We build low-voltage switchboards, and our fitters need a switch that visibly isolates a feeder before they work on it. We want an open three-pole knife disconnector for the back panel of our cabinets, turned by trained staff only after the load has been switched off elsewhere.

1. Rating: 630 A continuous, 1,000 V, 50 Hz, to IEC 60947-3, AC-20B. It withstands 17 kA for one second and an 8 kV impulse. Heat loss at 630 A: at most 120 W.
2. Open, each pole shows at least 25 mm of air. All poles move together and stay where they are left.
3. Live to earthed metal, in every position: at least 8 mm through air and 14 mm over surfaces.
4. Phases are 80 mm apart, supply above and load below. Each terminal takes an M12 lug or a bar 50 mm wide, up to 10 mm thick.
5. It mounts on a flat panel with four M10 bolts, in rows 172 mm apart and columns 275 to 280 mm apart.
6. Room: 350 mm wide, 310 mm high, and 230 mm deep from the panel with the switch open. One fitter holds it up while bolting, so at most 7 kg.
7. Our removable 180 mm handle fits at the right, on a 12 mm round end with a flat (10 mm across). It turns no more than 110 degrees, needs under 150 N, and may be pulled with 250 N at either end of travel.
8. Exposed metal is bonded to one M12 earth point, whose cable may hang on it with 200 N.
9. It works in a dry indoor cabinet, with no cover of its own. Service is yearly, with hand tools and the supply dead.
10. Volume is 10,000 a year. This is a mid-priced product: cost matters, but not above safe contacts.
11. We are a pressing and moulding shop with hand assembly. Our dies cannot coin a bevel on an edge.

---

**What the duty asks**

The switch never breaks load, so it needs no arc chute and no snap spring. The hard cases are heat at 630 A, a 17 kA fault, 1,000 V beside an earthed drive, and a hand that pulls 250 N x 0.18 m = 45 N m against the end of travel.

**Carrying 630 A through a moving joint**

1. *Two blades per pole, pinching flat tongues.* A single blade would need a sprung jaw at its contact end. Twin blades leave both fixed contacts as flat stampings, and their currents run the same way, so in a fault they pull towards each other and onto the tongue.
2. *Copper sections.* Terminal plates are 50 x 4 mm: 630 / 200 = 3.15 A/mm². Each tongue enters its plate by a 46 x 4 mm tenon, at 3.4 A/mm². Blades are 3 mm thick and 40 mm wide at the 14.3 mm crossbar hole. That leaves 2 x 25.7 x 3 = 154 mm² per pair, or 4.1 A/mm² over a short neck. Plates of 8 mm would run cooler but add about 1.2 kg, taking an estimated 6.1 kg past the 7 kg limit.
3. *Contact force.* Two C-shaped springs of 3 mm wire press each pair with about 80 N each. A steel keeper between the blades stops the springs from swinging down. Its rib holds the open blades a little over 3 mm apart, so they can ride onto the 4 mm tongue. The tongue is bevelled to a 2 mm edge, and the blades have 5 degree lead-ins. All these bevels are ground, because the dies cannot coin them.
4. *No braid at the hinge.* Domed spring washers press the blades on the lower tongue with an estimated 730 N. One nut sets this, 0.8 turn from finger-tight, and a second locks it. The tongue bears on the bolt's plain shank.

**Turning live blades from an earthed shaft**

5. *The shaft sits behind the blades.* A shaft on the hinge axis would be simpler, but it would pass through live copper and have to insulate. At 45 N m and about 30 MPa in shear, a glass-fibre shaft needs to be 20 mm thick, which takes half of a 40 mm blade just where its contact face lies. A 12 mm steel shaft in the frame, with cranks and links to an insulating crossbar, avoids this.
6. *Linkage.* The crank is 33 mm long and the crossbar sits 46 mm above the hinge. A 95 degree turn swings the blades 55 degrees and opens about 31 mm between blade and upper tongue. Closed, crank and link are 22 degrees from being in line, so the hand has most leverage as the contacts seat. A straight link would pass 12 mm from the shaft's axis, where 15 mm is needed, so the link rises to a knee.
7. *Effort.* With grease (friction 0.15), the hinges take 6 x 730 x 0.15 x 0.0125 = 8 N m and the contacts 6 x 160 x 0.15 x 0.085 = 12 N m. Over a 45 mm lever that is 450 N in the links, and about 15 N m on a 33 mm crank: 83 N at the handle.
8. *Crossbar.* A 10 mm glass-fibre rod carries moulded sleeves, a tube and two ends. The sleeves also bush the links' eyes. A screw in each end lets it come apart.
9. *Stops beside the handle.* A 10 mm pin on a welded arm meets the ends of a slot in the right-hand plate. At 24 mm radius, 45 N m gives 1.9 kN, or 94 MPa on the 2 mm S355 plate. The overload stays out of cranks and blades.

**A frame that insulates**

10. *Three equal bases, stacked on four M6 tie rods.* One moulding for all poles would cover 220 x 196 mm = 431 cm² in the press, and slides would have to reach between poles for the nut slots. A single 60 mm base, pressed from its sides, covers under 90 cm², and its pockets and nut slots come out with the mould halves. Spacers set the 80 mm pitch.
11. *Screening.* BMC walls stand between the live metal and the shaft and rods, and a barrier at each end stands between the outer terminals and the steel side plate. A hooked web in each base backs the shaft against the links.
12. *Earth.* A bracket under the upper left rod nuts carries the M12 bolt. A 200 N pull at 18 mm gives 3.6 N m on 28 x 2 mm, or 193 MPa, so it is S355.

**Making it at 10,000 a year**

- Bases, spacers, barriers: compression-moulded BMC with draft; a slide forms the plate seat.
- Crossbar tube and ends: injection-moulded PBT-GF30. Sleeves: PA6.
- Plates, tongues, blades: stamped hard copper. Tongues are staked and soft-soldered, which keeps the copper hard, then tinned with their plates. Blades stay bare and greased.
- Side plate, feet, keepers: stamped DC01. Stop plate, earth bracket, cranks, links, stop arm: stamped S355. All are zinc plated.
- Domed washers: coned, then hardened. Contact springs: formed wire.
- Shaft: turned from bright 20MnB5 bar, quenched and tempered, its flat milled, with cranks and stop arm welded on before plating.
- Link pins: cold headed. Crossbar rod and stop pin: sawn from stock.
- Bought: tie rods, screws, bolts, nuts, the other washers and E-clips.

**Order of assembly**

1. Join tongues to plates; fit the terminal bolts.
2. Slide square nuts into each base and screw on its plates.
3. Thread springs through the keeper, add the blades, set them on the greased tongues, and fit hinge bolt, washers and nuts.
4. Put the crossbar tube through the middle pole's blades, then stack poles and spacers on the rods.
5. Add sleeves and links, push the glass-fibre rod through, and screw on the ends.
6. Bring the welded shaft in from behind, lift it into the hooks and pin the links.
7. Add barriers, side plates, feet and earth bracket; tighten the rod nuts and fit the last shaft clip.
8. Cycle to spread the grease.

**Check against the brief**

1. Rating: 17 kA, the impulse and temperature rise are to be tested to IEC 60947-3. At the blade neck, 110 A/mm² heats copper by about 80 K in a second. Loss is estimated at 105 W, to be tested.
2. Air gap: met, about 31 mm. One crossbar moves all poles, and 8 N m of hinge friction holds them where they are left, against at most 1 N m from their weight (about 1 kg at 0.1 m). With one pole jammed, moving together is missed: the crossbar's rod can break, as told below.
3. Air to earth: met as drawn, about 9 mm at the tightest place (9.3 mm less the shaft's end play), from a link pin to an upper plate with the switch open. The 1 mm to spare must cover welding and moulding tolerances, still to be set. Surface distance: to be measured.
4. Terminals: met. Poles are 80 mm apart, plates 50 mm wide, and the M12 x 40 bolt leaves 14.7 mm for the lug or bar, where 10 mm is needed.
5. Mounting: met. The feet are 172 mm apart, and their open slots take columns of 274 to 280 mm. The tie rods stand in front of the left panel bolts, so these need a flat spanner. The closed cranks stop 2 mm short of the panel, which must be flat.
6. Room: met, at 317.5 x 275 x 201 mm of 350 x 310 x 230 mm. Mass: estimated at 6.1 kg, to be weighed.
7. Handle: 95 of 110 degrees, met; shaft end 12 mm round and 10 mm across its flat, met. Effort of 83 N leaves out spreading the blades, which has to be added, and is to be tested. At 250 N the stop plate is safe at 94 of 355 MPa, but the shaft's flat sees about 200 MPa in shear, close to the yield of plain S355. So the shaft is of 20MnB5, a weldable steel, tempered to 640 MPa yield: about 370 MPa in shear, 1.8 times the load, at a higher price. The stop arm's weld softens it, but over 30 mm from the flat, where the full round sees only 133 MPa. The flat and the stop pin's weld need a proof test.
8. Earth: the cable load is met (193 of 355 MPa), but the shaft's bond is missed. Rods, side plates and feet are clamped to the bracket; the shaft and links are bonded only by touching at their pivots, so continuity is to be tested. As a hand turns the shaft, a flexible copper strap must join it to the earth bracket; its section has to be worked out from the fault current, and its loop from the 95 degree turn.
9. Service: done with spanners and grease, but it matters, and a year's life of the grease isn't shown and has to be tested. With dry contacts the effort nears a hand's full 45 N m, past the 27 N m allowed, and 0.2 mm of wear lowers the hinge force to about 610 N until the nut is reset.
10. Volume: the processes suit it. Cost: not costed.
11. Shop limit: met for the bevels, by grinding. The blades' spring seats are drawn coined round a hole's edge, and must be countersunk instead.

One more weak spot: if a blade jams just short of closed, the crank's lever is only 12.3 mm, and 45 N m becomes 3.7 kN on the crossbar. That could break its rod, so a jammed switch must not be forced. A broken rod can leave one pole closed while the others open, so rod, sleeves, links, cranks, shaft and the bases' hooks must hold this force with any one pole jammed: beside an outer pole, one link takes 3.7 x 120 / 80 = 5.5 kN, and bends the shaft between two hooks. Their size has to be worked out and tested, and larger holes would take copper from the blades' necks.

Not yet in the model that follows, and all holding up its release:

- the stronger crossbar, links, cranks, shaft and hooks
- the shaft's earth strap
- countersinking, not coining, for the blades' spring seats

design.py (build123d, millimetres) builds the pieces and their assembly, and ends with product, the parts list, where each made piece names the folder of its shop programs. Its other words: bodies: what moves as one, the first standing still; joins: how the copies of a body hold; joints: a tree, each at 0 in the pose drawn; holds_by: the pair that keeps a setting, or hand, or load; stops: copies that meet at the end of a range; loops: pins that close a linkage; order: each copy with the way it comes from, and how far; show: about six seconds of the product at work; stands: false if it is held, hung or bolted down; mounted: what a wall, door or bench holds; part_of: the larger machine; yearly: how many are made in a year; spec: the ratings, loads, sizes and flows of such a product.

FILE: design.py
"""Open three-pole knife disconnector, 630 A, 1000 V, with a side drive shaft. Drawn closed."""
import math

from build123d import *


# Layout: y = 0 is the front of the terminal plates, and the mounting panel lies behind them
PITCH = 80
POLES = (-PITCH, 0, PITCH)
WINDOWS = (-PITCH / 2, PITCH / 2)
SIDES = (-1, 1)
DRAFT, POCKET_DRAFT = 0.6, 1.5
M6_HOLE, M12_HOLE = 6.6, 13.5
PLAY = 0.2  # pins and tenons in punched holes

# Terminal plates and tongues; lengths run from a plate's inner end
PLATE_W, PLATE_L, PLATE_T, PLATE_R, PLATE_GAP = 50, 120, 4, 1, 35
MID_Z = PLATE_L + PLATE_GAP / 2
STUD_AT = PLATE_L - 18  # stud M12, for lugs with a 13 hole or bars 50 wide
SCREW_X, SCREW_ROWS = 18, (14, 43)
SCREWS = [(s * SCREW_X, row) for row in SCREW_ROWS for s in SIDES]
TONGUE_T, TONGUE_FROM, TENON_FROM, TENON_TO = 4, 2.5, 9, 55
TENON_AT = (TENON_FROM + TENON_TO) / 2
MORTISE = (TONGUE_T + PLAY, TENON_TO - TENON_FROM + PLAY)  # solder fills the play
STAKES, STAKE_L, STAKE_W, STAKE_H, STAKE_PITCH = 3, 10, 1.7, 0.8, 18
STAKE_BITE = 0.4  # how far the staked lugs sink into the tongue
TONGUE_H, BEVEL, BEVEL_ANGLE = 51, 1, 10
HINGE_Y, HINGE_AT, HINGE_HOLE = -40, 31, 6 + PLAY
HINGE_Z = PLATE_L - HINGE_AT
HINGE_WAYS = (1, -1, -1)  # the hinge bolts point away from the earthed sides
TENON = [(0, TONGUE_FROM, 0), (0, TENON_FROM, 0), (PLATE_T, TENON_FROM, 1), (PLATE_T, TENON_TO, 1)]
CONTACT_TONGUE = TENON + [(-10, TENON_TO, 2), (-TONGUE_H, 35, 2), (-TONGUE_H, TONGUE_FROM, 2)]
HINGE_TONGUE = TENON + [(-17, TENON_TO, 2), (-59, HINGE_AT + 11.5, 2), (-59, HINGE_AT - 11.5, 2), (-10, TONGUE_FROM, 2)]

# Blades, keepers and springs, about the hinge; all copper is hard-rolled
# The blades lie flat on both tongues, and all these faces get contact grease
BLADE_T, BLADE_L, BAR_AT, SLOT_AT, SLOT, SLOT_R = 3, 102, 46, 25, (6.5, 5.5), 0.5
LEAD_EDGE, LEAD_FROM, LEAD, LEAD_ANGLE = 19, 57, 0.7, 5  # lead-in on the inner face, along both edges so that one blade fits either side
BLADE_HALF = [(10, -14, 1.5), (20, -5, 1.5), (20, LEAD_FROM - 2, 1.5), (LEAD_EDGE, LEAD_FROM, 1.5), (LEAD_EDGE, BLADE_L, 2)]
BLADE = BLADE_HALF + [(-u, v, r) for u, v, r in reversed(BLADE_HALF)]
BLADE_IN = TONGUE_T / 2
BLADE_OUT = BLADE_IN + BLADE_T
SPRINGS_AT, WIRE_D, SPRING_R = (77, 93), 3, 14
DIMPLE_D, DIMPLE_HOLE = 4.4, 2.5  # coined at 90 degrees over a small hole, which the tip of the spring covers
SPRING_TIP = BLADE_OUT - (DIMPLE_D - WIRE_D) / 2
SPRING_FREE = 6.5  # degrees that each bow is bent further than it sits: 3.2 at the tips, about 80 N
KEEPER_T, KEEPER_BEND, SPRING_HOLE = 2, 1, 4
TAB_W, TAB_H, TAB_ROOT = SLOT[0] - PLAY, 3.5, SLOT_AT + KEEPER_T / 2 + KEEPER_BEND
KEEPER = [(TAB_W / 2, TAB_ROOT, 0), (TAB_W / 2, 31, 1), (12, 36, 4), (12, 66.5, 2), (-12, 66.5, 1), (-12, 98, 1), (-34, 98, 2),
          (-34, 74, 5), (-19, 52, 5), (-19, 28, 3), (-TAB_W / 2, 31, 1), (-TAB_W / 2, TAB_ROOT, 0)]
BOSS_AT, BOSS, BOSS_R = (0, 61), (14, 3), 1  # a rib square under the springs' line, so the blades don't twist on it
BOSS_H = TONGUE_T - KEEPER_T - PLAY  # the open blades stand about 3.4 apart at the springs
# The domed washers are disc springs: 0.8 turn of the nut from finger-tight gives 730 N, and flat they give 1020 N without a set
DOME_D, DOME_HOLE, DOME_T, DOME_RISE = 25, 6.4, 0.8, 1.1  # the rise is kept to 1.4 thicknesses, so the force never falls back
DOME_SQUEEZE = 0.4  # drawn unsqueezed, its rim in the blade
HINGE_GRIP = BLADE_OUT + DOME_RISE + DOME_T - DOME_SQUEEZE
HINGE_BOLT_L, HINGE_SHANK = 30, 12  # ISO 4014 M6: the tongue bears on its plain shank

# Frame, about the shaft; outlines are (back, up, corner radius), but the earth bracket's is (front, up, corner radius)
SHAFT_Y, FRAME_D, FRAME_H = 25, 36, 196
ROD_Y, ROD_Z, ROD_L, ROD_RIGHT = 9, 86, 265, 128.5
ROD_PAIR = [(s * ROD_Y, 0) for s in SIDES]
RODS = [(u, v) for v in (ROD_Z, -ROD_Z) for u, _ in ROD_PAIR]
BASE_W, BASE_WEB, BASE_BACK = 60, 6, 21
SEAT_W, SEAT_L, RIB_H, RIB_DRAFT = PLATE_W + 0.3, 154, 3, 15  # the feet of the ribs line a pole's two plates up
SEAT = PLATE_T - SHAFT_Y
SEAT_HOLES = [(s * (PLATE_GAP / 2 + row), x) for x, row in SCREWS for s in SIDES]
NOTCH_FLOOR, NOTCH_HALF = -9, 18  # the shaft lies in a notch in the back of each base
HOOK_T, HOOK_R, HOOK_LIP = 12, 6.3, 4  # a hooked web in the notch backs the shaft against the links' push and pull
HOOK = [(NOTCH_FLOOR - 1, -NOTCH_HALF - 1, 0), (-HOOK_R, -NOTCH_HALF - 1, 0), (-HOOK_R, HOOK_R, 6), (HOOK_R, HOOK_R, 6), (HOOK_R, -HOOK_LIP, 1),
        (BASE_BACK - 1, -HOOK_LIP, 3), (BASE_BACK - 1, NOTCH_HALF + 1, 0), (NOTCH_FLOOR - 1, NOTCH_HALF + 1, 0)]
POCKET, POCKET_Y, POCKET_AT, POCKET_DEPTH = (22, 49), 4.5, 47.5, (BASE_W - BASE_WEB) / 2
MOUTH, MOUTH_Y, MOUTH_DEPTH = (12, 46), -9.5, 5
BAY, BAY_Y, BAY_AT = (13, 12), -10, (PLATE_GAP + sum(SCREW_ROWS)) / 2  # between the nut slots
NUT_FLOOR, NUT_SLOT_END = SEAT + 6, SCREW_X - 5.2
NUT_SLOT, TIP_SLOT = (5.4, 10.3), (11, M6_HOLE)  # a T-slot: its walls keep the nut from turning, its ledges from falling back
ROD_POCKET = (30, 16)
SPACER_L, SPACER_H, SPACER_WEB, SPACER_POCKET = PITCH - BASE_W, 24, 3, (26, 12)
SPIGOT, SPIGOT_H = [size - 0.3 for size in ROD_POCKET], 2  # enters the rod pocket and lines the poles up
BARRIER_T, FIN_T, FIN_REACH, FIN_KNEE, FIN_DROP = 5, 2, 37, 23, 5
BARRIER_HALF = [(12, 30, 3), (FRAME_D / 2, 30, 1.5), (FRAME_D / 2, FRAME_H / 2, 1.5), (-FRAME_D / 2, FRAME_H / 2, 1.5)]
BARRIER = [(-17.5, 0, 12), *BARRIER_HALF, *[(u, -v, r) for u, v, r in reversed(BARRIER_HALF)]]  # the stop arm swings in its notch
SIDE_T, SIDE_CHAMFER = 2, 7
SIDE_HALF = [(FRAME_D / 2, FRAME_H / 2, 2), (SIDE_CHAMFER - FRAME_D / 2, FRAME_H / 2, 2), (-FRAME_D / 2, FRAME_H / 2 - SIDE_CHAMFER, 2)]
SIDE_PLATE = SIDE_HALF + [(u, -v, r) for u, v, r in reversed(SIDE_HALF)]
EAR_HALF = [(34, 16, 10), (FRAME_D / 2, 34, 5)]
STOP_PLATE = SIDE_PLATE + [(u, -v, r) for u, v, r in reversed(EAR_HALF)] + EAR_HALF  # the right side plate has an ear for the stop slot
FOOT_T, FOOT_BEND, FOOT_W, FOOT_L, FOOT_BEND_AT = 2.5, 2.5, 34, 33, 32
FOOT_SLOT, FOOT_SLOT_AT = 11, 20  # open slots for M10 panel bolts
LEG_HALF = [(FOOT_BEND_AT, FOOT_W / 2, 0), (27, FOOT_W / 2, 2), (21, 12.5, 2), (-6, 12.5, 2), (-17, 6, 2)]
FOOT_LEG = LEG_HALF + [(u, -v, r) for u, v, r in reversed(LEG_HALF)]
EARTH_T, EARTH_BEND, EARTH_BEND_AT, EARTH_L = 2, 3, 30, 33
EARTH_W, EARTH_Y, EARTH_STUD = 28, -2, 19  # stud M12
EARTH_FRONT, EARTH_BACK = EARTH_Y + EARTH_W / 2, EARTH_Y - EARTH_W / 2
EARTH_LEG = [(EARTH_FRONT, -EARTH_BEND_AT, 0), (EARTH_FRONT, -12, 2), (17, -5, 2), (17, 5, 2), (10, 13, 2),
             (EARTH_BACK, 13, 2), (EARTH_BACK, -EARTH_BEND_AT, 0)]
FLANGE_R = 1.5
BARRIER_X = PITCH + BASE_W / 2
SIDE_X = BARRIER_X + BARRIER_T
FOOT_X = SIDE_X + SIDE_T
EARTH_X = FOOT_X + FOOT_T

# Drive: crank, link, blades and frame make a four-bar linkage
# Greased, it takes about 15 N m to close and 11 to open; a hand's full 250 N on a 180 handle gives 45 N m
SHAFT_D, SHAFT_LEFT, SHAFT_RIGHT, SHAFT_CHAMFER = 12, -123, 165, 1
FLAT_L, FLAT_DEPTH, FLAT_TURN = 20, 2, 45  # for a removable handle, which is not part of this product
SHAFT_CLIP, PIN_CLIP = (9, 18.5, 1.1), (5, 11, 0.7)  # DIN 6799: groove, outside, thickness; drawn without its reliefs
CLIP_GROOVE, END_PLAY = SHAFT_CLIP[2] + 0.05, 0.3
CLIPS_X = (-FOOT_X - END_PLAY - CLIP_GROOVE, END_PLAY - SIDE_X)  # both at the end that carries no torque
GROOVES = [*[(x, CLIP_GROOVE) for x in CLIPS_X], (SHAFT_RIGHT - 6, 2.5)]  # start, width
THROW, BLADE_SWING = 95, 55
CRANK_L, CRANK_RISE = 33, 35  # closed, the crank points back, 22 degrees short of dead centre
CRANK_W, CRANK_TIP, CRANK_T, FORK_GAP = 20, 16, 2, 3
WELD_HOLE = SHAFT_D + PLAY
STOP_L, STOP_T = 24, 3  # next to the handle; its pin meets both ends of the slot in the stop plate
STOP_PIN_D, STOP_PIN_L, PLUG_WELD = 10, 7, 1.5
STOP_X = BARRIER_X + (BARRIER_T - STOP_T) / 2
STOP_SLOT = STOP_PIN_D + 2 * END_PLAY
STOP_ARC = THROW - 2 * math.degrees(END_PLAY / STOP_L)
PIN_D, PIN_HEAD_D, PIN_HEAD_H, PIN_L, PIN_CHAMFER = 6, 10, 1.8, 9.2, 0.4
FORK_HALF = FORK_GAP / 2 + CRANK_T
PIN_GROOVE = (2 * FORK_HALF + END_PLAY, PIN_CLIP[2] + 0.05)
PIN_Y = SHAFT_Y + CRANK_L * math.cos(math.radians(CRANK_RISE))
PIN_Z = MID_Z + CRANK_L * math.sin(math.radians(CRANK_RISE))
BAR_Z = HINGE_Z + BAR_AT
LINK_W, LINK_T, LINK_ARM, LINK_RISE, KNEE_R = 18, 2.5, 72, 25, 15  # it rises to a knee over the shaft
LINK_KNEE = Vector(LINK_ARM, 0).rotate(Axis.Z, LINK_RISE)
LINK_PIN = (PIN_Y - HINGE_Y, PIN_Z - BAR_Z)  # and falls from there to the crank
BAR_D, BAR_L, BAR_HOLE = 14, 195, 14.3
CORE_D, CORE_L = 10, 174  # a glass-fibre rod carries tube, sleeves and ends
BAR_BORE, BORE_CHAMFER = CORE_D + PLAY, 0.3
SLEEVE_L, BUSH_D = 11, 12  # the noses of two sleeves meet in a link's eye: they bush it and set its side play
LINK_EYE = BUSH_D + PLAY
TUBE_HALF = (PITCH - FORK_GAP) / 2 - SLEEVE_L - PLAY / 2
END_OUT, END_FLOOR = BAR_L / 2 - PITCH, CORE_L / 2 - PITCH  # from the middle of an outer pole
END_HOLE, M3_HOLE, END_SEAT = 6, 3.4, END_FLOOR + 2.5  # a screw deep in each end lets the crossbar come apart
BAR_SCREW_D, BAR_SCREW_L, TAP_DRILL, TAP_DEPTH, DRILL_DEPTH = 3, 12, 2.5, 11, 14

# Standard parts
HEX = {6: (10, 4, 5.2), 12: (18, 7.5, 10.8)}  # across flats, head, nut
SQUARE_NUT = (10, 5)  # DIN 557 M6: side, height
WASHER = (13, 24, 2.5)  # bore, outside, thickness
CONICAL_WASHER = (13, 29, 3)  # DIN 6796 M12, pressed flat between a terminal bolt's head and the copper
CAP_HEAD = (5.5, 3, 2.5)  # ISO 4762 M3: across, high, key
LOCK_WASHER = {6: (6.8, 11.8, 1.6), 12: (13.1, 21.1, 2.5)}
SCREW_LOCK = (6.7, 9.9, 1.6)  # DIN 7980 M6, covered by the plate screw's head
UP = (Align.CENTER, Align.CENTER, Align.MIN)


def profile(corners):
    """A face from (u, v, radius) corners."""
    with BuildSketch(mode=Mode.PRIVATE) as sketch:
        Polygon(*[(u, v) for u, v, _ in corners], align=None)
        for u, v, radius in corners:
            if radius:
                fillet(sketch.vertices().sort_by_distance((u, v, 0))[0], radius)
    return sketch.sketch


def flange(width, length, thickness, radius):
    """A square bend that starts at x = 0, with its flange standing up to z = length."""
    with BuildPart(mode=Mode.PRIVATE) as bent:
        with BuildSketch(Plane.YZ):
            Rectangle(width, thickness, align=(Align.CENTER, Align.MIN))
        revolve(axis=Axis((0, 0, radius + thickness), (0, -1, 0)), revolution_arc=90)
        extrude(bent.faces().sort_by(Axis.Z)[-1], length - radius - thickness)
        fillet(bent.edges().filter_by(Axis.X).group_by(Axis.Z)[-1], FLANGE_R)
    return bent.part


def lever(length, near, far):
    """A face round two eyes of these widths, the first at the origin and the second along x."""
    lean = math.degrees(math.asin((near - far) / 2 / length))
    with BuildSketch(mode=Mode.PRIVATE) as sketch:
        with BuildLine():
            first = CenterArc((0, 0), near / 2, 90 - lean, 180 + 2 * lean)
            second = CenterArc((length, 0), far / 2, lean - 90, 180 - 2 * lean)
            Line(first @ 1, second @ 0)
            Line(second @ 1, first @ 0)
        make_face()
    return sketch.sketch


def make_pole_base():
    half = [(NOTCH_FLOOR, NOTCH_HALF, 3), (BASE_BACK, NOTCH_HALF, 1), (BASE_BACK, SEAT_L / 2, 1), (FRAME_D / 2, SEAT_L / 2, 1),
            (FRAME_D / 2, FRAME_H / 2, 1.5), (-FRAME_D / 2, FRAME_H / 2, 1.5), (-FRAME_D / 2, SEAT_L / 2, 1),
            (SEAT - RIB_H, SEAT_L / 2, 1.5)]
    side = Plane.XY.offset(BASE_W / 2)
    with BuildPart() as base:
        extrude(profile(half + [(u, -v, r) for u, v, r in reversed(half)]), BASE_W / 2, taper=DRAFT)
        for s in SIDES:
            # side pockets leave an I section; the rear wall screens the live nuts from the panel
            for at, size, depth in (((POCKET_Y, s * POCKET_AT), POCKET, POCKET_DEPTH), ((MOUTH_Y, s * POCKET_AT), MOUTH, MOUTH_DEPTH),
                                    ((BAY_Y, s * BAY_AT), BAY, POCKET_DEPTH), ((0, s * ROD_Z), ROD_POCKET, POCKET_DEPTH)):
                with BuildSketch(side), Locations(at):
                    RectangleRounded(*size, 2)
                extrude(amount=-depth, taper=POCKET_DRAFT, mode=Mode.SUBTRACT)
            for slot in (NUT_SLOT, TIP_SLOT):
                with BuildSketch(Plane.XY.offset(NUT_SLOT_END)), Locations([(NUT_FLOOR, s * (PLATE_GAP / 2 + row)) for row in SCREW_ROWS]):
                    Rectangle(*slot, align=(Align.MIN, Align.CENTER))
                extrude(amount=BASE_W / 2, taper=-DRAFT, mode=Mode.SUBTRACT)
        extrude(profile(HOOK), HOOK_T / 2, taper=DRAFT)
        mirror(about=Plane.XY)
        with BuildSketch(Plane.YZ.offset(SEAT)):
            Rectangle(FRAME_H, SEAT_W)
        extrude(amount=-RIB_H, taper=-RIB_DRAFT, mode=Mode.SUBTRACT)
        with BuildSketch(Plane.YZ.offset(SEAT)), Locations(SEAT_HOLES):
            Circle(M6_HOLE / 2)
        extrude(amount=NUT_FLOOR - SEAT, mode=Mode.SUBTRACT)
        with Locations(RODS):
            Hole(M6_HOLE / 2)
    return base.part


def make_spacer():
    with BuildPart() as spacer:
        with BuildSketch():
            RectangleRounded(FRAME_D, SPACER_H, 1.5)
        extrude(amount=SPACER_L / 2, taper=DRAFT)
        with BuildSketch(Plane.XY.offset(SPACER_L / 2)):
            RectangleRounded(*SPIGOT, 2)
        extrude(amount=SPIGOT_H, taper=POCKET_DRAFT)
        with BuildSketch(Plane.XY.offset(SPACER_L / 2 + SPIGOT_H)):
            RectangleRounded(*SPACER_POCKET, 2)
        extrude(amount=(SPACER_WEB - SPACER_L) / 2 - SPIGOT_H, taper=POCKET_DRAFT, mode=Mode.SUBTRACT)
        mirror(about=Plane.XY)
        with Locations(ROD_PAIR):
            Hole(M6_HOLE / 2)
    return spacer.part


def make_end_barrier():
    top = FRAME_H / 2 - 0.5
    fin = [(3 - FRAME_D / 2, top, 0), (-FIN_KNEE, top, 2), (-FIN_REACH, top - FIN_DROP, 1)]
    with BuildPart() as barrier:
        extrude(profile(BARRIER), BARRIER_T / 2, taper=POCKET_DRAFT)
        extrude(profile(fin + [(u, -v, r) for u, v, r in reversed(fin)]), FIN_T / 2, taper=POCKET_DRAFT)
        mirror(about=Plane.XY)
        Hole(SHAFT_D / 2 + 0.5)
        with Locations(RODS):
            Hole(M6_HOLE / 2)
    return barrier.part


def make_side_plate(outline=SIDE_PLATE):
    with BuildPart() as plate:
        extrude(profile(outline), SIDE_T)
        Hole((SHAFT_D + PLAY) / 2)
        with Locations(RODS):
            Hole(M6_HOLE / 2)
    return plate.part


def make_stop_plate():
    with BuildPart() as plate:
        add(make_side_plate(STOP_PLATE))
        with BuildSketch():
            with BuildLine(mode=Mode.PRIVATE):
                path = CenterArc((0, 0), STOP_L, -STOP_ARC / 2, STOP_ARC)
            SlotArc(path, STOP_SLOT)
        extrude(amount=SIDE_T, mode=Mode.SUBTRACT)
    return plate.part


def make_foot():
    with BuildPart() as foot:
        extrude(profile(FOOT_LEG), FOOT_T)
        with Locations(ROD_PAIR):
            Hole(M6_HOLE / 2)
        add(Pos(FOOT_BEND_AT, 0) * flange(FOOT_W, FOOT_L, FOOT_T, FOOT_BEND))
        with BuildSketch(Plane.YZ.offset(FOOT_BEND_AT)):
            SlotCenterPoint((0, FOOT_L), (0, FOOT_SLOT_AT), FOOT_SLOT)
        extrude(amount=FOOT_BEND + FOOT_T, mode=Mode.SUBTRACT)
    return foot.part


def make_earth_bracket():
    with BuildPart() as bracket:
        extrude(profile(EARTH_LEG), EARTH_T)
        with Locations(ROD_PAIR):
            Hole(M6_HOLE / 2)
        add(Pos(EARTH_Y, -EARTH_BEND_AT) * Rot(0, 0, -90) * flange(EARTH_W, EARTH_L, EARTH_T, EARTH_BEND))
        with BuildSketch(Plane.XZ.offset(EARTH_BEND_AT)), Locations((EARTH_Y, EARTH_STUD)):
            Circle(M12_HOLE / 2)
        extrude(amount=EARTH_BEND + EARTH_T, mode=Mode.SUBTRACT)
    return bracket.part


def make_terminal_plate(staked=True):
    with BuildPart() as plate:
        with BuildSketch():
            RectangleRounded(PLATE_W, PLATE_L, PLATE_R, align=(Align.CENTER, Align.MIN))
            with Locations((0, TENON_AT)):
                Rectangle(*MORTISE, mode=Mode.SUBTRACT)
        extrude(amount=PLATE_T)
        with Locations(SCREWS):
            Hole(M6_HOLE / 2)
        with Locations((0, STUD_AT)):
            Hole(M12_HOLE / 2)
        if staked:  # six chisel marks push lugs up and into the tongue
            grip = TONGUE_T - 2 * STAKE_BITE
            for apart, height, mode in ((grip + STAKE_W, STAKE_H, Mode.ADD), (grip + 3 * STAKE_W, -STAKE_H, Mode.SUBTRACT)):
                with BuildSketch(Plane.XY.offset(PLATE_T)), Locations((0, TENON_AT)), GridLocations(apart, STAKE_PITCH, 2, STAKES):
                    Rectangle(STAKE_W, STAKE_L)
                extrude(amount=height, mode=mode)
    return plate.part


def stake_tongue(blank):
    """The plate's lugs dent both faces of a tongue, and the metal piles up above them."""
    with BuildPart() as tongue:
        add(blank)
        for above, mode in ((0.5 * STAKE_H, Mode.SUBTRACT), (1.5 * STAKE_H, Mode.ADD)):
            with Locations([(-above, TENON_AT, z) for z in (0, TONGUE_T)]), GridLocations(0, STAKE_PITCH, 1, STAKES):
                Box(STAKE_H, STAKE_L, 2 * STAKE_BITE, mode=mode)
    return tongue.part


def make_contact_tongue(staked=True):
    run = BEVEL / math.tan(math.radians(BEVEL_ANGLE))
    with BuildPart() as tongue:
        extrude(profile(CONTACT_TONGUE), TONGUE_T)
        for face, land in ((0, BEVEL), (TONGUE_T, TONGUE_T - BEVEL)):  # lead-in that spreads the blades
            with BuildSketch(Plane.XZ):
                Polygon((-TONGUE_H, face), (run - TONGUE_H, face), (-TONGUE_H, land), align=None)
            extrude(amount=TENON_TO, both=True, mode=Mode.SUBTRACT)
    return stake_tongue(tongue.part) if staked else tongue.part


def make_hinge_tongue(staked=True):
    with BuildPart() as tongue:
        extrude(profile(HINGE_TONGUE), TONGUE_T)
        with Locations((HINGE_Y, HINGE_AT)):
            Hole(HINGE_HOLE / 2)
    return stake_tongue(tongue.part) if staked else tongue.part


def make_blade():
    run = LEAD / math.tan(math.radians(LEAD_ANGLE))
    with BuildPart() as blade:
        with BuildSketch():
            add(profile(BLADE))
            with Locations((0, SLOT_AT)):
                RectangleRounded(*SLOT, SLOT_R, mode=Mode.SUBTRACT)
        extrude(amount=BLADE_T)
        with BuildSketch(Plane.XZ.offset(-LEAD_FROM)):
            Polygon((LEAD_EDGE - run, BLADE_T), (LEAD_EDGE + run, BLADE_T - 2 * LEAD), (LEAD_EDGE + run, BLADE_T), align=None)
            mirror(about=Plane.YZ)
        extrude(amount=-BLADE_L, mode=Mode.SUBTRACT)
        with Locations([(0, row) for row in SPRINGS_AT]):
            Cone(DIMPLE_D / 2, 0, DIMPLE_D / 2, align=UP, mode=Mode.SUBTRACT)
            Hole(DIMPLE_HOLE / 2)
        Hole(HINGE_HOLE / 2)
        with Locations((0, BAR_AT)):
            Hole(BAR_HOLE / 2)
    return blade.part


def make_keeper():
    with BuildPart() as keeper:
        with BuildSketch(Plane.XZ.offset(-TAB_ROOT)), Locations((0, KEEPER_T / 2)):  # the tab, bent into the left blade's slot
            Rectangle(TAB_W, KEEPER_T)
        revolve(axis=Axis((0, TAB_ROOT, -KEEPER_BEND), (1, 0, 0)), revolution_arc=90)
        extrude(keeper.faces().sort_by(Axis.Z)[0], TAB_H - KEEPER_BEND)
        extrude(profile(KEEPER), KEEPER_T)
        for z, mode in ((KEEPER_T, Mode.ADD), (0, Mode.SUBTRACT)):
            with BuildSketch(Plane.XY.offset(z)), Locations(BOSS_AT):
                RectangleRounded(*[size + 2 * BOSS_H for size in BOSS], BOSS_R + BOSS_H)
            extrude(amount=BOSS_H, taper=45, mode=mode)
        with Locations((0, BAR_AT)):
            Hole(BAR_HOLE / 2)
        with Locations([(-2 * SPRING_R, row) for row in SPRINGS_AT]):
            Hole(SPRING_HOLE / 2)
    return keeper.part


def make_contact_spring():
    x, y = SPRING_TIP, -2 * SPRING_R
    with BuildPart() as spring:
        with BuildLine():
            JernArc((-x, 0), (-1, 0), SPRING_R, 180)
            Line((-x, y), (x, y))
            JernArc((x, y), (1, 0), SPRING_R, 180)
        with BuildSketch(Plane.YZ.offset(-x)):
            Circle(WIRE_D / 2)
        sweep()
    return spring.part


def make_domed_washer():
    with BuildPart() as washer:
        with BuildSketch(Plane.XZ):
            Polygon((DOME_D / 2, 0), (DOME_D / 2, DOME_T), (DOME_HOLE / 2, DOME_RISE + DOME_T), (DOME_HOLE / 2, DOME_RISE), align=None)
        revolve(axis=Axis.Z)
    return washer.part


def make_shaft():
    with BuildPart() as shaft:
        with Locations((0, 0, SHAFT_LEFT)):
            Cylinder(SHAFT_D / 2, SHAFT_RIGHT - SHAFT_LEFT, align=UP)
        chamfer(shaft.edges().filter_by(GeomType.CIRCLE), SHAFT_CHAMFER)
        with BuildSketch(Plane.XZ):
            for start, width in GROOVES:
                with Locations((SHAFT_CLIP[0] / 2, start)):
                    Rectangle(SHAFT_D, width, align=Align.MIN)
        revolve(axis=Axis.Z, mode=Mode.SUBTRACT)
        with Locations((FLAT_DEPTH - SHAFT_D, 0, SHAFT_RIGHT - FLAT_L)):
            Box(SHAFT_D, SHAFT_D, FLAT_L, align=UP, mode=Mode.SUBTRACT)
    return shaft.part


def shaft_arm(length, tip, thickness, pin):
    with BuildPart() as arm:
        extrude(lever(length, CRANK_W, tip), thickness)
        Hole(WELD_HOLE / 2)
        with Locations((length, 0)):
            Hole((pin + PLAY) / 2)
    return arm.part


def make_crank():
    return shaft_arm(CRANK_L, CRANK_TIP, CRANK_T, PIN_D)


def make_stop_arm():
    return shaft_arm(STOP_L, CRANK_W, STOP_T, STOP_PIN_D)


def make_stop_pin():
    return round_piece(0, STOP_PIN_D, STOP_PIN_L)


def make_link():
    tail = Vector(LINK_PIN) - LINK_KNEE
    with BuildPart() as link:
        with BuildSketch() as outline:
            add(Rot(0, 0, LINK_RISE) * lever(LINK_ARM, LINK_W, LINK_W))
            add(Plane(LINK_KNEE, x_dir=tail) * lever(tail.length, LINK_W, CRANK_TIP))
            fillet(outline.vertices().sort_by_distance(LINK_KNEE - (0, LINK_W / 2))[0], KNEE_R)
        extrude(amount=LINK_T)
        Hole(LINK_EYE / 2)
        with Locations(LINK_PIN):
            Hole((PIN_D + PLAY) / 2)
    return link.part


def make_link_pin():
    with BuildPart() as pin:
        with BuildSketch():
            Circle(PIN_HEAD_D / 2)
        extrude(amount=-PIN_HEAD_H)
        Cylinder(PIN_D / 2, PIN_L, align=UP)
        rims = pin.edges().filter_by(GeomType.CIRCLE).sort_by(Axis.Z)
        chamfer([rims[0], rims[-1]], PIN_CHAMFER)
        with BuildSketch(Plane.XZ), Locations((PIN_CLIP[0] / 2, PIN_GROOVE[0])):
            Rectangle(PIN_D, PIN_GROOVE[1], align=Align.MIN)
        revolve(axis=Axis.Z, mode=Mode.SUBTRACT)
    return pin.part


def round_piece(bore, outside, length):
    with BuildPart() as piece:
        Cylinder(outside / 2, length, align=UP)
        if bore:
            Hole(bore / 2)
    return piece.part


def make_crossbar_core():
    with BuildPart() as core:
        Cylinder(CORE_D / 2, CORE_L, align=UP)
        with Locations(Rot(180, 0, 0), Pos(0, 0, CORE_L)):
            Hole(BAR_SCREW_D / 2, TAP_DEPTH)
            Hole(TAP_DRILL / 2, DRILL_DEPTH)
    return core.part


def drafted(diameter, z, length, mode=Mode.ADD):
    """Adds a round that narrows from z on, or cuts a bore that widens."""
    change = abs(length) * math.tan(math.radians(DRAFT))
    with Locations(Plane((0, 0, z), x_dir=(1, 0, 0), z_dir=(0, 0, length))):
        Cone(diameter / 2, diameter / 2 + (change if mode == Mode.SUBTRACT else -change), abs(length), align=UP, mode=mode)


def make_crossbar_tube():
    with BuildPart() as tube:
        drafted(BAR_D, 0, TUBE_HALF)
        drafted(BAR_BORE, 0, TUBE_HALF, Mode.SUBTRACT)
        chamfer(tube.faces().sort_by(Axis.Z)[-1].inner_wires()[0].edges(), BORE_CHAMFER)
        mirror(about=Plane.XY)
    return tube.part


def make_crossbar_end():
    with BuildPart() as end:
        drafted(BAR_D, 0, END_OUT)
        drafted(BAR_D, 0, -TUBE_HALF)
        fillet(end.edges().sort_by(Axis.Z)[-1], 0.5)
        drafted(BAR_BORE, END_FLOOR, -END_FLOOR - TUBE_HALF, Mode.SUBTRACT)
        drafted(END_HOLE, END_SEAT, END_OUT - END_SEAT, Mode.SUBTRACT)
        Hole(M3_HOLE / 2)
        chamfer(end.faces().sort_by(Axis.Z)[0].edges(), BORE_CHAMFER)
    return end.part


def make_sleeve():
    with BuildPart() as sleeve:
        drafted(BAR_D, 0, -SLEEVE_L)
        fillet(sleeve.edges().sort_by(Axis.Z)[0], 0.5)
        drafted(BUSH_D, 0, FORK_GAP / 2)
        drafted(BAR_BORE, FORK_GAP / 2, -FORK_GAP / 2 - SLEEVE_L, Mode.SUBTRACT)
        chamfer([face.inner_wires()[0].edge() for face in sleeve.faces().filter_by(Plane.XY).sort_by(Axis.Z)[::2]], BORE_CHAMFER)
    return sleeve.part


def hexagon(flats, height):
    corner = flats / math.sqrt(3)
    with BuildPart(mode=Mode.PRIVATE) as blank:
        Cylinder(corner + 0.01, height, align=UP)
        chamfer(blank.edges().filter_by(GeomType.CIRCLE), corner - 0.49 * flats)
        with BuildSketch():
            RegularPolygon(corner, 6)
        extrude(amount=height, mode=Mode.INTERSECT)
    return blank.part


def make_bolt(d, length):
    with BuildPart() as bolt:
        with BuildSketch():
            Circle(d / 2)
        extrude(amount=-length)
        chamfer(bolt.edges().sort_by(Axis.Z)[0], d / 10)
        add(hexagon(HEX[d][0], HEX[d][1]))
    return bolt.part


def make_cap_screw():
    across_head, height, key = CAP_HEAD
    with BuildPart() as screw:
        with BuildSketch():
            Circle(BAR_SCREW_D / 2)
        extrude(amount=-BAR_SCREW_L)
        Cylinder(across_head / 2, height, align=UP)
        with BuildSketch(Plane.XY.offset(height)):
            RegularPolygon(key / 2, 6, major_radius=False)
        extrude(amount=-height / 2, mode=Mode.SUBTRACT)
    return screw.part


def make_nut(d):
    with BuildPart() as nut:
        add(hexagon(HEX[d][0], HEX[d][2]))
        Hole(d / 2)
    return nut.part


def make_square_nut():
    side, height = SQUARE_NUT
    with BuildPart() as nut:
        Box(side, side, height, align=UP)
        chamfer(nut.edges().group_by(Axis.Z)[0], 0.6)
        Hole(3)
    return nut.part


def make_tie_rod():
    with BuildPart() as rod:
        with BuildSketch():
            Circle(3)
        extrude(amount=-ROD_L)
    return rod.part


def make_lock_washer(bore, outside, thickness):
    with BuildPart() as washer:
        Cylinder(outside / 2, thickness, align=UP)
        Hole(bore / 2)
        with Locations(Location((outside / 2, 0, thickness / 2), (30, 0, 0))):
            Box(outside / 2, 0.5, 4 * thickness, mode=Mode.SUBTRACT)
    return washer.part


def make_e_clip(groove, outside, thickness):
    with BuildPart() as clip:
        with BuildSketch():
            Circle(outside / 2)
            Circle(groove / 2, mode=Mode.SUBTRACT)
            Rectangle(outside, 0.84 * groove, align=(Align.MIN, Align.CENTER), mode=Mode.SUBTRACT)
        extrude(amount=thickness)
    return clip.part


def across(x, y, z, way=1, turn=0):
    """Stands a flat piece across the switch: its z runs to the right (way 1) or left (-1), and its y up."""
    return Pos(x, y, z) * Rot(turn, 0, 0) * Plane((0, 0, 0), x_dir=(0, way, 0), z_dir=(way, 0, 0)).location


if __name__ == "__main__":
    base, spacer, barrier, side_plate, foot = make_pole_base(), make_spacer(), make_end_barrier(), make_side_plate(), make_foot()
    plate, contact_tongue, hinge_tongue = make_terminal_plate(), make_contact_tongue(), make_hinge_tongue()
    blade, keeper, spring, dome = make_blade(), make_keeper(), make_contact_spring(), make_domed_washer()
    crank, link, pin, bar_screw, conical = make_crank(), make_link(), make_link_pin(), make_cap_screw(), round_piece(*CONICAL_WASHER)
    sleeve, bar_end, screw_lock = make_sleeve(), make_crossbar_end(), make_lock_washer(*SCREW_LOCK)
    bolt12, nut12, washer12, lock12 = make_bolt(12, 40), make_nut(12), round_piece(*WASHER), make_lock_washer(*LOCK_WASHER[12])
    screw6, bolt6, nut6, lock6 = make_bolt(6, 20), make_bolt(6, HINGE_BOLT_L), make_nut(6), make_lock_washer(*LOCK_WASHER[6])
    rod, square_nut, shaft_clip, pin_clip = make_tie_rod(), make_square_nut(), make_e_clip(*SHAFT_CLIP), make_e_clip(*PIN_CLIP)

    # each pole's upper, then lower terminal
    terminals = [Pos(x, 0, MID_Z) * Rot(0, flip, 0) * Pos(0, 0, PLATE_GAP / 2) for x in POLES for flip in (0, 180)]
    plates = [t * Pos(0, PLATE_T, 0) * Rot(90, 0, 0) for t in terminals]
    bracket = across(-EARTH_X, SHAFT_Y, MID_Z + ROD_Z, -1)
    # the M12 bolts, each with the thickness that it passes through
    studs = [(p * Pos(0, STUD_AT), PLATE_T) for p in plates]
    earth_stud = bracket * Pos(EARTH_Y, -EARTH_BEND_AT - EARTH_BEND, EARTH_STUD) * Rot(90, 0, 90)
    studs.append((earth_stud, EARTH_T))
    stud_backs = [p * Pos(0, STUD_AT) * Rot(180, 0, 0) for p in plates]
    stop = across(STOP_X, SHAFT_Y, MID_Z, turn=-THROW / 2)
    hinges = [across(x, HINGE_Y, HINGE_Z, way) for x, way in zip(POLES, HINGE_WAYS)]
    rod_ends = [across(s * (EARTH_X + (EARTH_T if s < 0 < v else 0)), SHAFT_Y + u, MID_Z + v, s) for s in SIDES for u, v in RODS]

    assembly = Compound(children=[
        *[across(x, SHAFT_Y, MID_Z) * base for x in POLES],  # Pole base
        *[across(x, SHAFT_Y, MID_Z + s * ROD_Z) * spacer for x in WINDOWS for s in SIDES],  # Spacer
        *[across(s * (BARRIER_X + BARRIER_T / 2), SHAFT_Y, MID_Z) * barrier for s in SIDES],  # End barrier
        across(-FOOT_X, SHAFT_Y, MID_Z) * side_plate,  # Side plate-1
        across(SIDE_X, SHAFT_Y, MID_Z) * make_stop_plate(),  # Stop plate-1
        *[Pos(0, SHAFT_Y, MID_Z + s * ROD_Z) * Rot(0, flip, 0) * across(FOOT_X, 0, 0) * foot for flip in (180, 0) for s in SIDES],  # Foot
        bracket * make_earth_bracket(),  # Earth bracket-1
        *[across(ROD_RIGHT, SHAFT_Y + u, MID_Z + v) * rod for u, v in RODS],  # Tie rod
        *[end * lock6 for end in rod_ends],  # Lock washer M6
        *[end * Pos(0, 0, LOCK_WASHER[6][2]) * nut6 for end in rod_ends],  # Rod nut
        *[p * plate for p in plates],  # Terminal plate
        *[t * across(-TONGUE_T / 2, 0, 0) * contact_tongue for t in terminals[::2]],  # Contact tongue
        *[t * across(-TONGUE_T / 2, 0, 0) * hinge_tongue for t in terminals[1::2]],  # Hinge tongue
        *[p * Pos(x, row, PLATE_T) * screw_lock for p in plates for x, row in SCREWS],  # Plate washer
        *[p * Pos(x, row, PLATE_T + SCREW_LOCK[2]) * screw6 for p in plates for x, row in SCREWS],  # Plate screw
        *[p * Pos(x, row, SEAT - NUT_FLOOR - SQUARE_NUT[1]) * square_nut for p in plates for x, row in SCREWS],  # Plate nut
        *[at * conical for at in stud_backs],  # Conical washer
        *[at * Pos(0, 0, CONICAL_WASHER[2]) * bolt12 for at in stud_backs],  # Bolt M12
        earth_stud * Rot(180, 0, 0) * make_bolt(12, 35),  # Earth bolt-1
        *[at * Pos(0, 0, t + n * WASHER[2]) * washer12 for at, t in studs for n in (0, 1)],  # Washer M12
        *[at * Pos(0, 0, t + 2 * WASHER[2]) * lock12 for at, t in studs],  # Lock washer M12
        *[at * Pos(0, 0, t + 2 * WASHER[2] + LOCK_WASHER[12][2]) * nut12 for at, t in studs],  # Nut M12
        *[across(x + s * BLADE_OUT, HINGE_Y, HINGE_Z, -s) * blade for x in POLES for s in SIDES],  # Blade
        *[across(x - BLADE_IN, HINGE_Y, HINGE_Z) * keeper for x in POLES],  # Keeper
        *[Pos(x, HINGE_Y, HINGE_Z + row) * spring for x in POLES for row in SPRINGS_AT],  # Contact spring
        *[across(x + s * (BLADE_OUT - DOME_SQUEEZE), HINGE_Y, HINGE_Z, s) * dome for x in POLES for s in SIDES],  # Domed washer
        *[h * Rot(180, 0, 0) * Pos(0, 0, HINGE_GRIP) * bolt6 for h in hinges],  # Hinge bolt
        *[h * Pos(0, 0, HINGE_GRIP + n * HEX[6][2]) * Rot(0, 0, 30 * n) * nut6 for h in hinges for n in (0, 1)],  # Hinge nut
        across(-CORE_L / 2, HINGE_Y, BAR_Z) * make_crossbar_core(),  # Crossbar core-1
        across(0, HINGE_Y, BAR_Z) * make_crossbar_tube(),  # Crossbar tube-1
        *[across(s * PITCH, HINGE_Y, BAR_Z, s) * bar_end for s in SIDES],  # Crossbar end
        *[across(s * (PITCH + END_SEAT), HINGE_Y, BAR_Z, s) * bar_screw for s in SIDES],  # Crossbar screw
        *[across(x + s * FORK_GAP / 2, HINGE_Y, BAR_Z, -s) * sleeve for x in WINDOWS for s in SIDES],  # Sleeve
        across(0, SHAFT_Y, MID_Z, turn=FLAT_TURN) * make_shaft(),  # Shaft-1
        stop * make_stop_arm(),  # Stop arm-1
        stop * Pos(STOP_L, 0, PLUG_WELD) * make_stop_pin(),  # Stop pin-1
        *[across(x + dx, SHAFT_Y, MID_Z, turn=CRANK_RISE) * crank for x in WINDOWS for dx in (-FORK_HALF, FORK_GAP / 2)],  # Crank
        *[across(x - LINK_T / 2, HINGE_Y, BAR_Z) * link for x in WINDOWS],  # Link
        *[across(x - FORK_HALF, PIN_Y, PIN_Z) * pin for x in WINDOWS],  # Link pin
        *[across(x - FORK_HALF + PIN_GROOVE[0], PIN_Y, PIN_Z, turn=180) * pin_clip for x in WINDOWS],  # Pin clip
        *[across(x, SHAFT_Y, MID_Z) * shaft_clip for x in CLIPS_X],  # Shaft clip
    ])


def copies(name, count, lot=1):
    """The names of one lot of so many copies, with the lots counted from 1."""
    return [f"{name}-{count * (lot - 1) + n + 1}" for n in range(count)]


def put(names, way, travel):
    return {"put": [names] if isinstance(names, str) else names, "from": way, "travel": travel}


LEFT, RIGHT, FRONT, BACK, BELOW = [-1, 0, 0], [1, 0, 0], [0, -1, 0], [0, 1, 0], [0, 0, -1]
TONGUES = [f"{kind} tongue-{n}" for n in (1, 2, 3) for kind in ("Contact", "Hinge")]


def stud_steps(n, way, behind):
    stack = [*copies("Washer M12", 2, n), f"Lock washer M12-{n}", f"Nut M12-{n}"]
    return [*[put(name, [-c for c in way], 45) for name in behind], *[put(name, way, 40) for name in stack]]


def pole_steps(n):
    nuts, blades, domes = copies("Plate nut", 8, n), copies("Blade", 2, n), copies("Domed washer", 2, n)
    springs, way = copies("Contact spring", 2, n), HINGE_WAYS[n - 1]
    return [
        *[{"group": f"terminal {k}", "steps": [{"put": [f"Terminal plate-{k}"]}, put(TONGUES[k - 1], FRONT, 10),
                                               *stud_steps(k, FRONT, [f"Conical washer-{k}", f"Bolt M12-{k}"])]}
          for k in (2 * n - 1, 2 * n)],
        {"group": f"springs {n}", "steps": [
            {"put": [f"Keeper-{n}"]}, *[{"put": [name], "along": f"Keeper-{n}"} for name in springs]]},
        {"group": f"knife {n}", "steps": [  # pliers hold the springs spread while the blades go in
            {"put": [f"@springs {n}"]},
            {"put": [blades[0]], "path": [[-TAB_H - PLAY, 0, 0], [0, 50, 0]], "aside": {name: [-TAB_H - 1, 0, 0] for name in springs}},
            {**put(blades[1], BACK, 50), "aside": {name: [1, 0, 0] for name in springs}}]},
        {"group": f"pole {n}", "steps": [
            {"put": [f"Pole base-{n}"]}, put(nuts[0:4:2] + nuts[5::2], LEFT, 25), put(nuts[1:4:2] + nuts[4::2], RIGHT, 25),
            put(f"@terminal {2 * n - 1}", FRONT, 20), put(f"@terminal {2 * n}", FRONT, 20),
            put(copies("Plate washer", 8, n), FRONT, 70), put(copies("Plate screw", 8, n), FRONT, 70),
            put(f"@knife {n}", FRONT, 60), put(domes[0], LEFT, 30), put(domes[1], RIGHT, 30), put(f"Hinge bolt-{n}", [-way, 0, 0], 60),
            *[put(name, [way, 0, 0], 30) for name in copies("Hinge nut", 2, n)]]}]


def side_steps(n, way, plate):
    return [put(f"End barrier-{n}", way, 60), put(plate, way, 60),
            put(copies("Foot", 2, n), way, 50), *([put("@earth", way, 40)] if way == LEFT else []),
            put(copies("Lock washer M6", 4, n), way, 40), put(copies("Rod nut", 4, n), way, 40)]


def made(name, material, finish, **more):
    return {name: {"folder": name.lower().replace(" ", "_"), "material": material, "finish": finish, **more}}


ZINC, TIN, GREY, GREEN, PALE = "zinc steel", "tin", "#b9b3ae plastic", "#bcb67e plastic", "#cfcac3 plastic"
product = {
    "name": "Three-pole knife disconnector, 630 A",
    "yearly": 10000,
    "part_of": "low-voltage switchboard",
    "pieces": {
        **made("Pole base", "BMC", GREY), **made("Spacer", "BMC", GREEN), **made("End barrier", "BMC", GREEN),
        **made("Side plate", "steel DC01", ZINC), **made("Stop plate", "structural steel S355", ZINC),
        **made("Foot", "steel DC01", ZINC), **made("Earth bracket", "structural steel S355", ZINC),
        **made("Terminal plate", "copper ETP", TIN, set=True),
        **made("Contact tongue", "copper ETP", TIN, set=True), **made("Hinge tongue", "copper ETP", TIN, set=True),
        **made("Blade", "copper ETP", "copper"), **made("Keeper", "steel DC01", ZINC),
        **made("Contact spring", "spring steel", ZINC), **made("Domed washer", "spring steel", ZINC, flexible=True),
        **made("Crossbar core", "pultruded GRP", GREEN), **made("Crossbar tube", "PBT-GF30 V0", PALE),
        **made("Crossbar end", "PBT-GF30 V0", PALE), **made("Sleeve", "PA6 V0", "black plastic"),
        **made("Shaft", "boron steel 20MnB5", ZINC),  # bright bar, quenched and tempered to 640 MPa yield
        **made("Stop arm", "structural steel S355", ZINC), **made("Stop pin", "structural steel S355", ZINC),
        **made("Crank", "structural steel S355", ZINC), **made("Link", "structural steel S355", ZINC),
        **made("Link pin", "cold-heading steel C10C", ZINC),
        "Tie rod": {"bought": f"ROD M6x{ROD_L}"}, "Rod nut": {"bought": "ISO4032 M6"},
        "Plate screw": {"bought": "ISO4017 M6x20"},
        "Plate washer": {"bought": "spring lock washer M6, DIN 7980, square section, 6.1 x 9.9 x 1.6",
                         "material": ZINC, "finish": ZINC, "grams": 0.5},
        "Plate nut": {"bought": "square nut M6, DIN 557", "material": ZINC, "finish": ZINC, "grams": 2.9,
                      "threads": [{"male": False, "d": 6, "pitch": 1, "from": [0, 0, 0], "to": [0, 0, SQUARE_NUT[1]]}]},
        "Hinge bolt": {"bought": f"hexagon bolt with plain shank, ISO 4014, M6 x {HINGE_BOLT_L}, 8.8", "material": ZINC, "finish": ZINC, "grams": 8.5,
                       "threads": [{"male": True, "d": 6, "pitch": 1, "from": [0, 0, -HINGE_SHANK], "to": [0, 0, -HINGE_BOLT_L]}]},
        "Hinge nut": {"bought": "ISO4032 M6"},  # one nut sets the force, a second locks it
        "Bolt M12": {"bought": "ISO4017 M12x40"}, "Earth bolt": {"bought": "ISO4017 M12x35"},
        "Nut M12": {"bought": "ISO4032 M12"}, "Washer M12": {"bought": "ISO7089 M12"},
        "Conical washer": {"bought": "conical spring washer M12, DIN 6796, 13 x 29 x 3", "material": ZINC, "finish": ZINC, "grams": 12},
        "Crossbar screw": {"bought": f"ISO4762 M{BAR_SCREW_D}x{BAR_SCREW_L}"},  # with a locking patch
        "Lock washer M6": {"bought": "spring lock washer M6, DIN 127 B, 6.1 x 11.8 x 1.6", "material": ZINC, "finish": ZINC, "grams": 0.9},
        "Lock washer M12": {"bought": "spring lock washer M12, DIN 127 B, 12.2 x 21.1 x 2.5", "material": ZINC, "finish": ZINC, "grams": 4},
        "Shaft clip": {"bought": "DIN6799 9", "finish": "blackened steel"}, "Pin clip": {"bought": "DIN6799 5", "finish": "blackened steel"},
    },
    "bodies": {
        "frame": ["Pole base-2"],
        "shaft": ["Shaft-1", "Stop arm-1", "Stop pin-1", *copies("Crank", 4), *copies("Link pin", 2), *copies("Pin clip", 2), *copies("Shaft clip", 2)],
        "left link": ["Link-1"], "right link": ["Link-2"],
        "blades": [*copies("Blade", 6), *copies("Keeper", 3), *copies("Contact spring", 6), *copies("Domed washer", 6), *copies("Hinge bolt", 3),
                   *copies("Hinge nut", 6), "Crossbar core-1", "Crossbar tube-1", *copies("Crossbar end", 2), *copies("Crossbar screw", 2),
                   *copies("Sleeve", 4)],
    },
    "joins": [
        # the stakes carry the tongues; tin-silver soft solder conducts, and leaves the copper hard; each pair is then tinned as one
        *[[name, tongue, how] for name, tongue in zip(copies("Terminal plate", 6), TONGUES) for how in ("stake", "solder")],
        *[[name, "Shaft-1", "weld"] for name in ["Stop arm-1", *copies("Crank", 4)]],  # MIG, in a jig; the beads lie outside the forks and inboard of the arm
        ["Stop pin-1", "Stop arm-1", "weld"],  # a plug weld, flush with the arm
    ],
    "joints": [
        {"name": "drive", "type": "hinge", "on": "frame", "moves": "shaft", "at": [0, SHAFT_Y, MID_Z], "axis": RIGHT, "range": [0, THROW]},
        {"name": "blades", "type": "hinge", "on": "frame", "moves": "blades", "at": [0, HINGE_Y, HINGE_Z], "axis": RIGHT,
         "holds_by": ["Blade-3", "Hinge tongue-2"]},  # all six blades rub so, and on the contact tongues when closed
        *[{"name": name, "type": "hinge", "on": "shaft", "moves": name, "at": [x, PIN_Y, PIN_Z], "axis": RIGHT}
          for name, x in zip(("left link", "right link"), WINDOWS)],
    ],
    "loops": [{"between": [name, "blades"], "at": [x, HINGE_Y, BAR_Z], "axis": RIGHT} for name, x in zip(("left link", "right link"), WINDOWS)],
    "stops": [{"joint": "drive", "at": angle, "between": ["Stop pin-1", "Stop plate-1"]} for angle in (0, THROW)],
    "order": [
        *pole_steps(1), *pole_steps(2), *pole_steps(3),
        {"group": "stop", "steps": [{"put": ["Stop arm-1"]}, put("Stop pin-1", RIGHT, 10)]},
        {"group": "drive", "steps": [
            {"put": ["Shaft-1"]}, put("Crank-2", LEFT, 100), put("Crank-1", LEFT, 100),
            put("Crank-3", RIGHT, 140), put("Crank-4", RIGHT, 140), put("@stop", RIGHT, 60), put("Shaft clip-2", FRONT, 25)]},
        {"group": "earth", "steps": [{"put": ["Earth bracket-1"]}, *stud_steps(7, BELOW, ["Earth bolt-1"])]},
        {"put": ["@pole 2"]}, put("Crossbar tube-1", LEFT, 60), put(copies("Tie rod", 4), LEFT, 180),
        put(copies("Spacer", 2, 1), LEFT, 110), put(copies("Spacer", 2, 2), RIGHT, 110), put("@pole 1", LEFT, 100), put("@pole 3", RIGHT, 100),
        put(["Sleeve-2", "Sleeve-3"], FRONT, 50),
        *[{"put": [name], "path": [[s * FORK_GAP, 0, 0], [0, -140, 0]]} for name, s in zip(("Link-1", "Link-2", "Sleeve-1", "Sleeve-4"), 2 * SIDES)],
        put("Crossbar core-1", LEFT, 200),
        *[put(f"Crossbar {name}-{n}", way, 50) for n, way in ((1, LEFT), (2, RIGHT)) for name in ("end", "screw")],
        {"put": ["@drive"], "path": [[0, 0, -(HOOK_LIP + NOTCH_HALF) / 2], [0, 70, 0]]},  # in from behind, and up into the hooks
        put(copies("Link pin", 2), LEFT, 15), put(copies("Pin clip", 2), BACK, 20),
        *side_steps(1, LEFT, "Side plate-1"), *side_steps(2, RIGHT, "Stop plate-1"), put("Shaft clip-1", FRONT, 50),
    ],
    "show": [{"move": {"drive": THROW}, "seconds": 2.5}, {"move": {"drive": THROW}, "seconds": 1}, {"move": {"drive": 0}, "seconds": 2.5}],
    "stands": False,
    "mounted": copies("Foot", 4),
    "spec": {
        "volts": 1000, "amps": 630, "hz": 50, "ka": 17, "bil_kv": 8, "watts_lost": 105, "ip": 0,
        "mates": [[name, "stud M12"] for name in [*copies("Bolt M12", 6), "Earth bolt-1"]],
        "work": [{"drive": "drive", "by": "arm", "out": "blades", "travel": BLADE_SWING}],
        "loads": [{"joint": "drive", "newton_metres": 45}],  # enters at the shaft's flat
    },
}
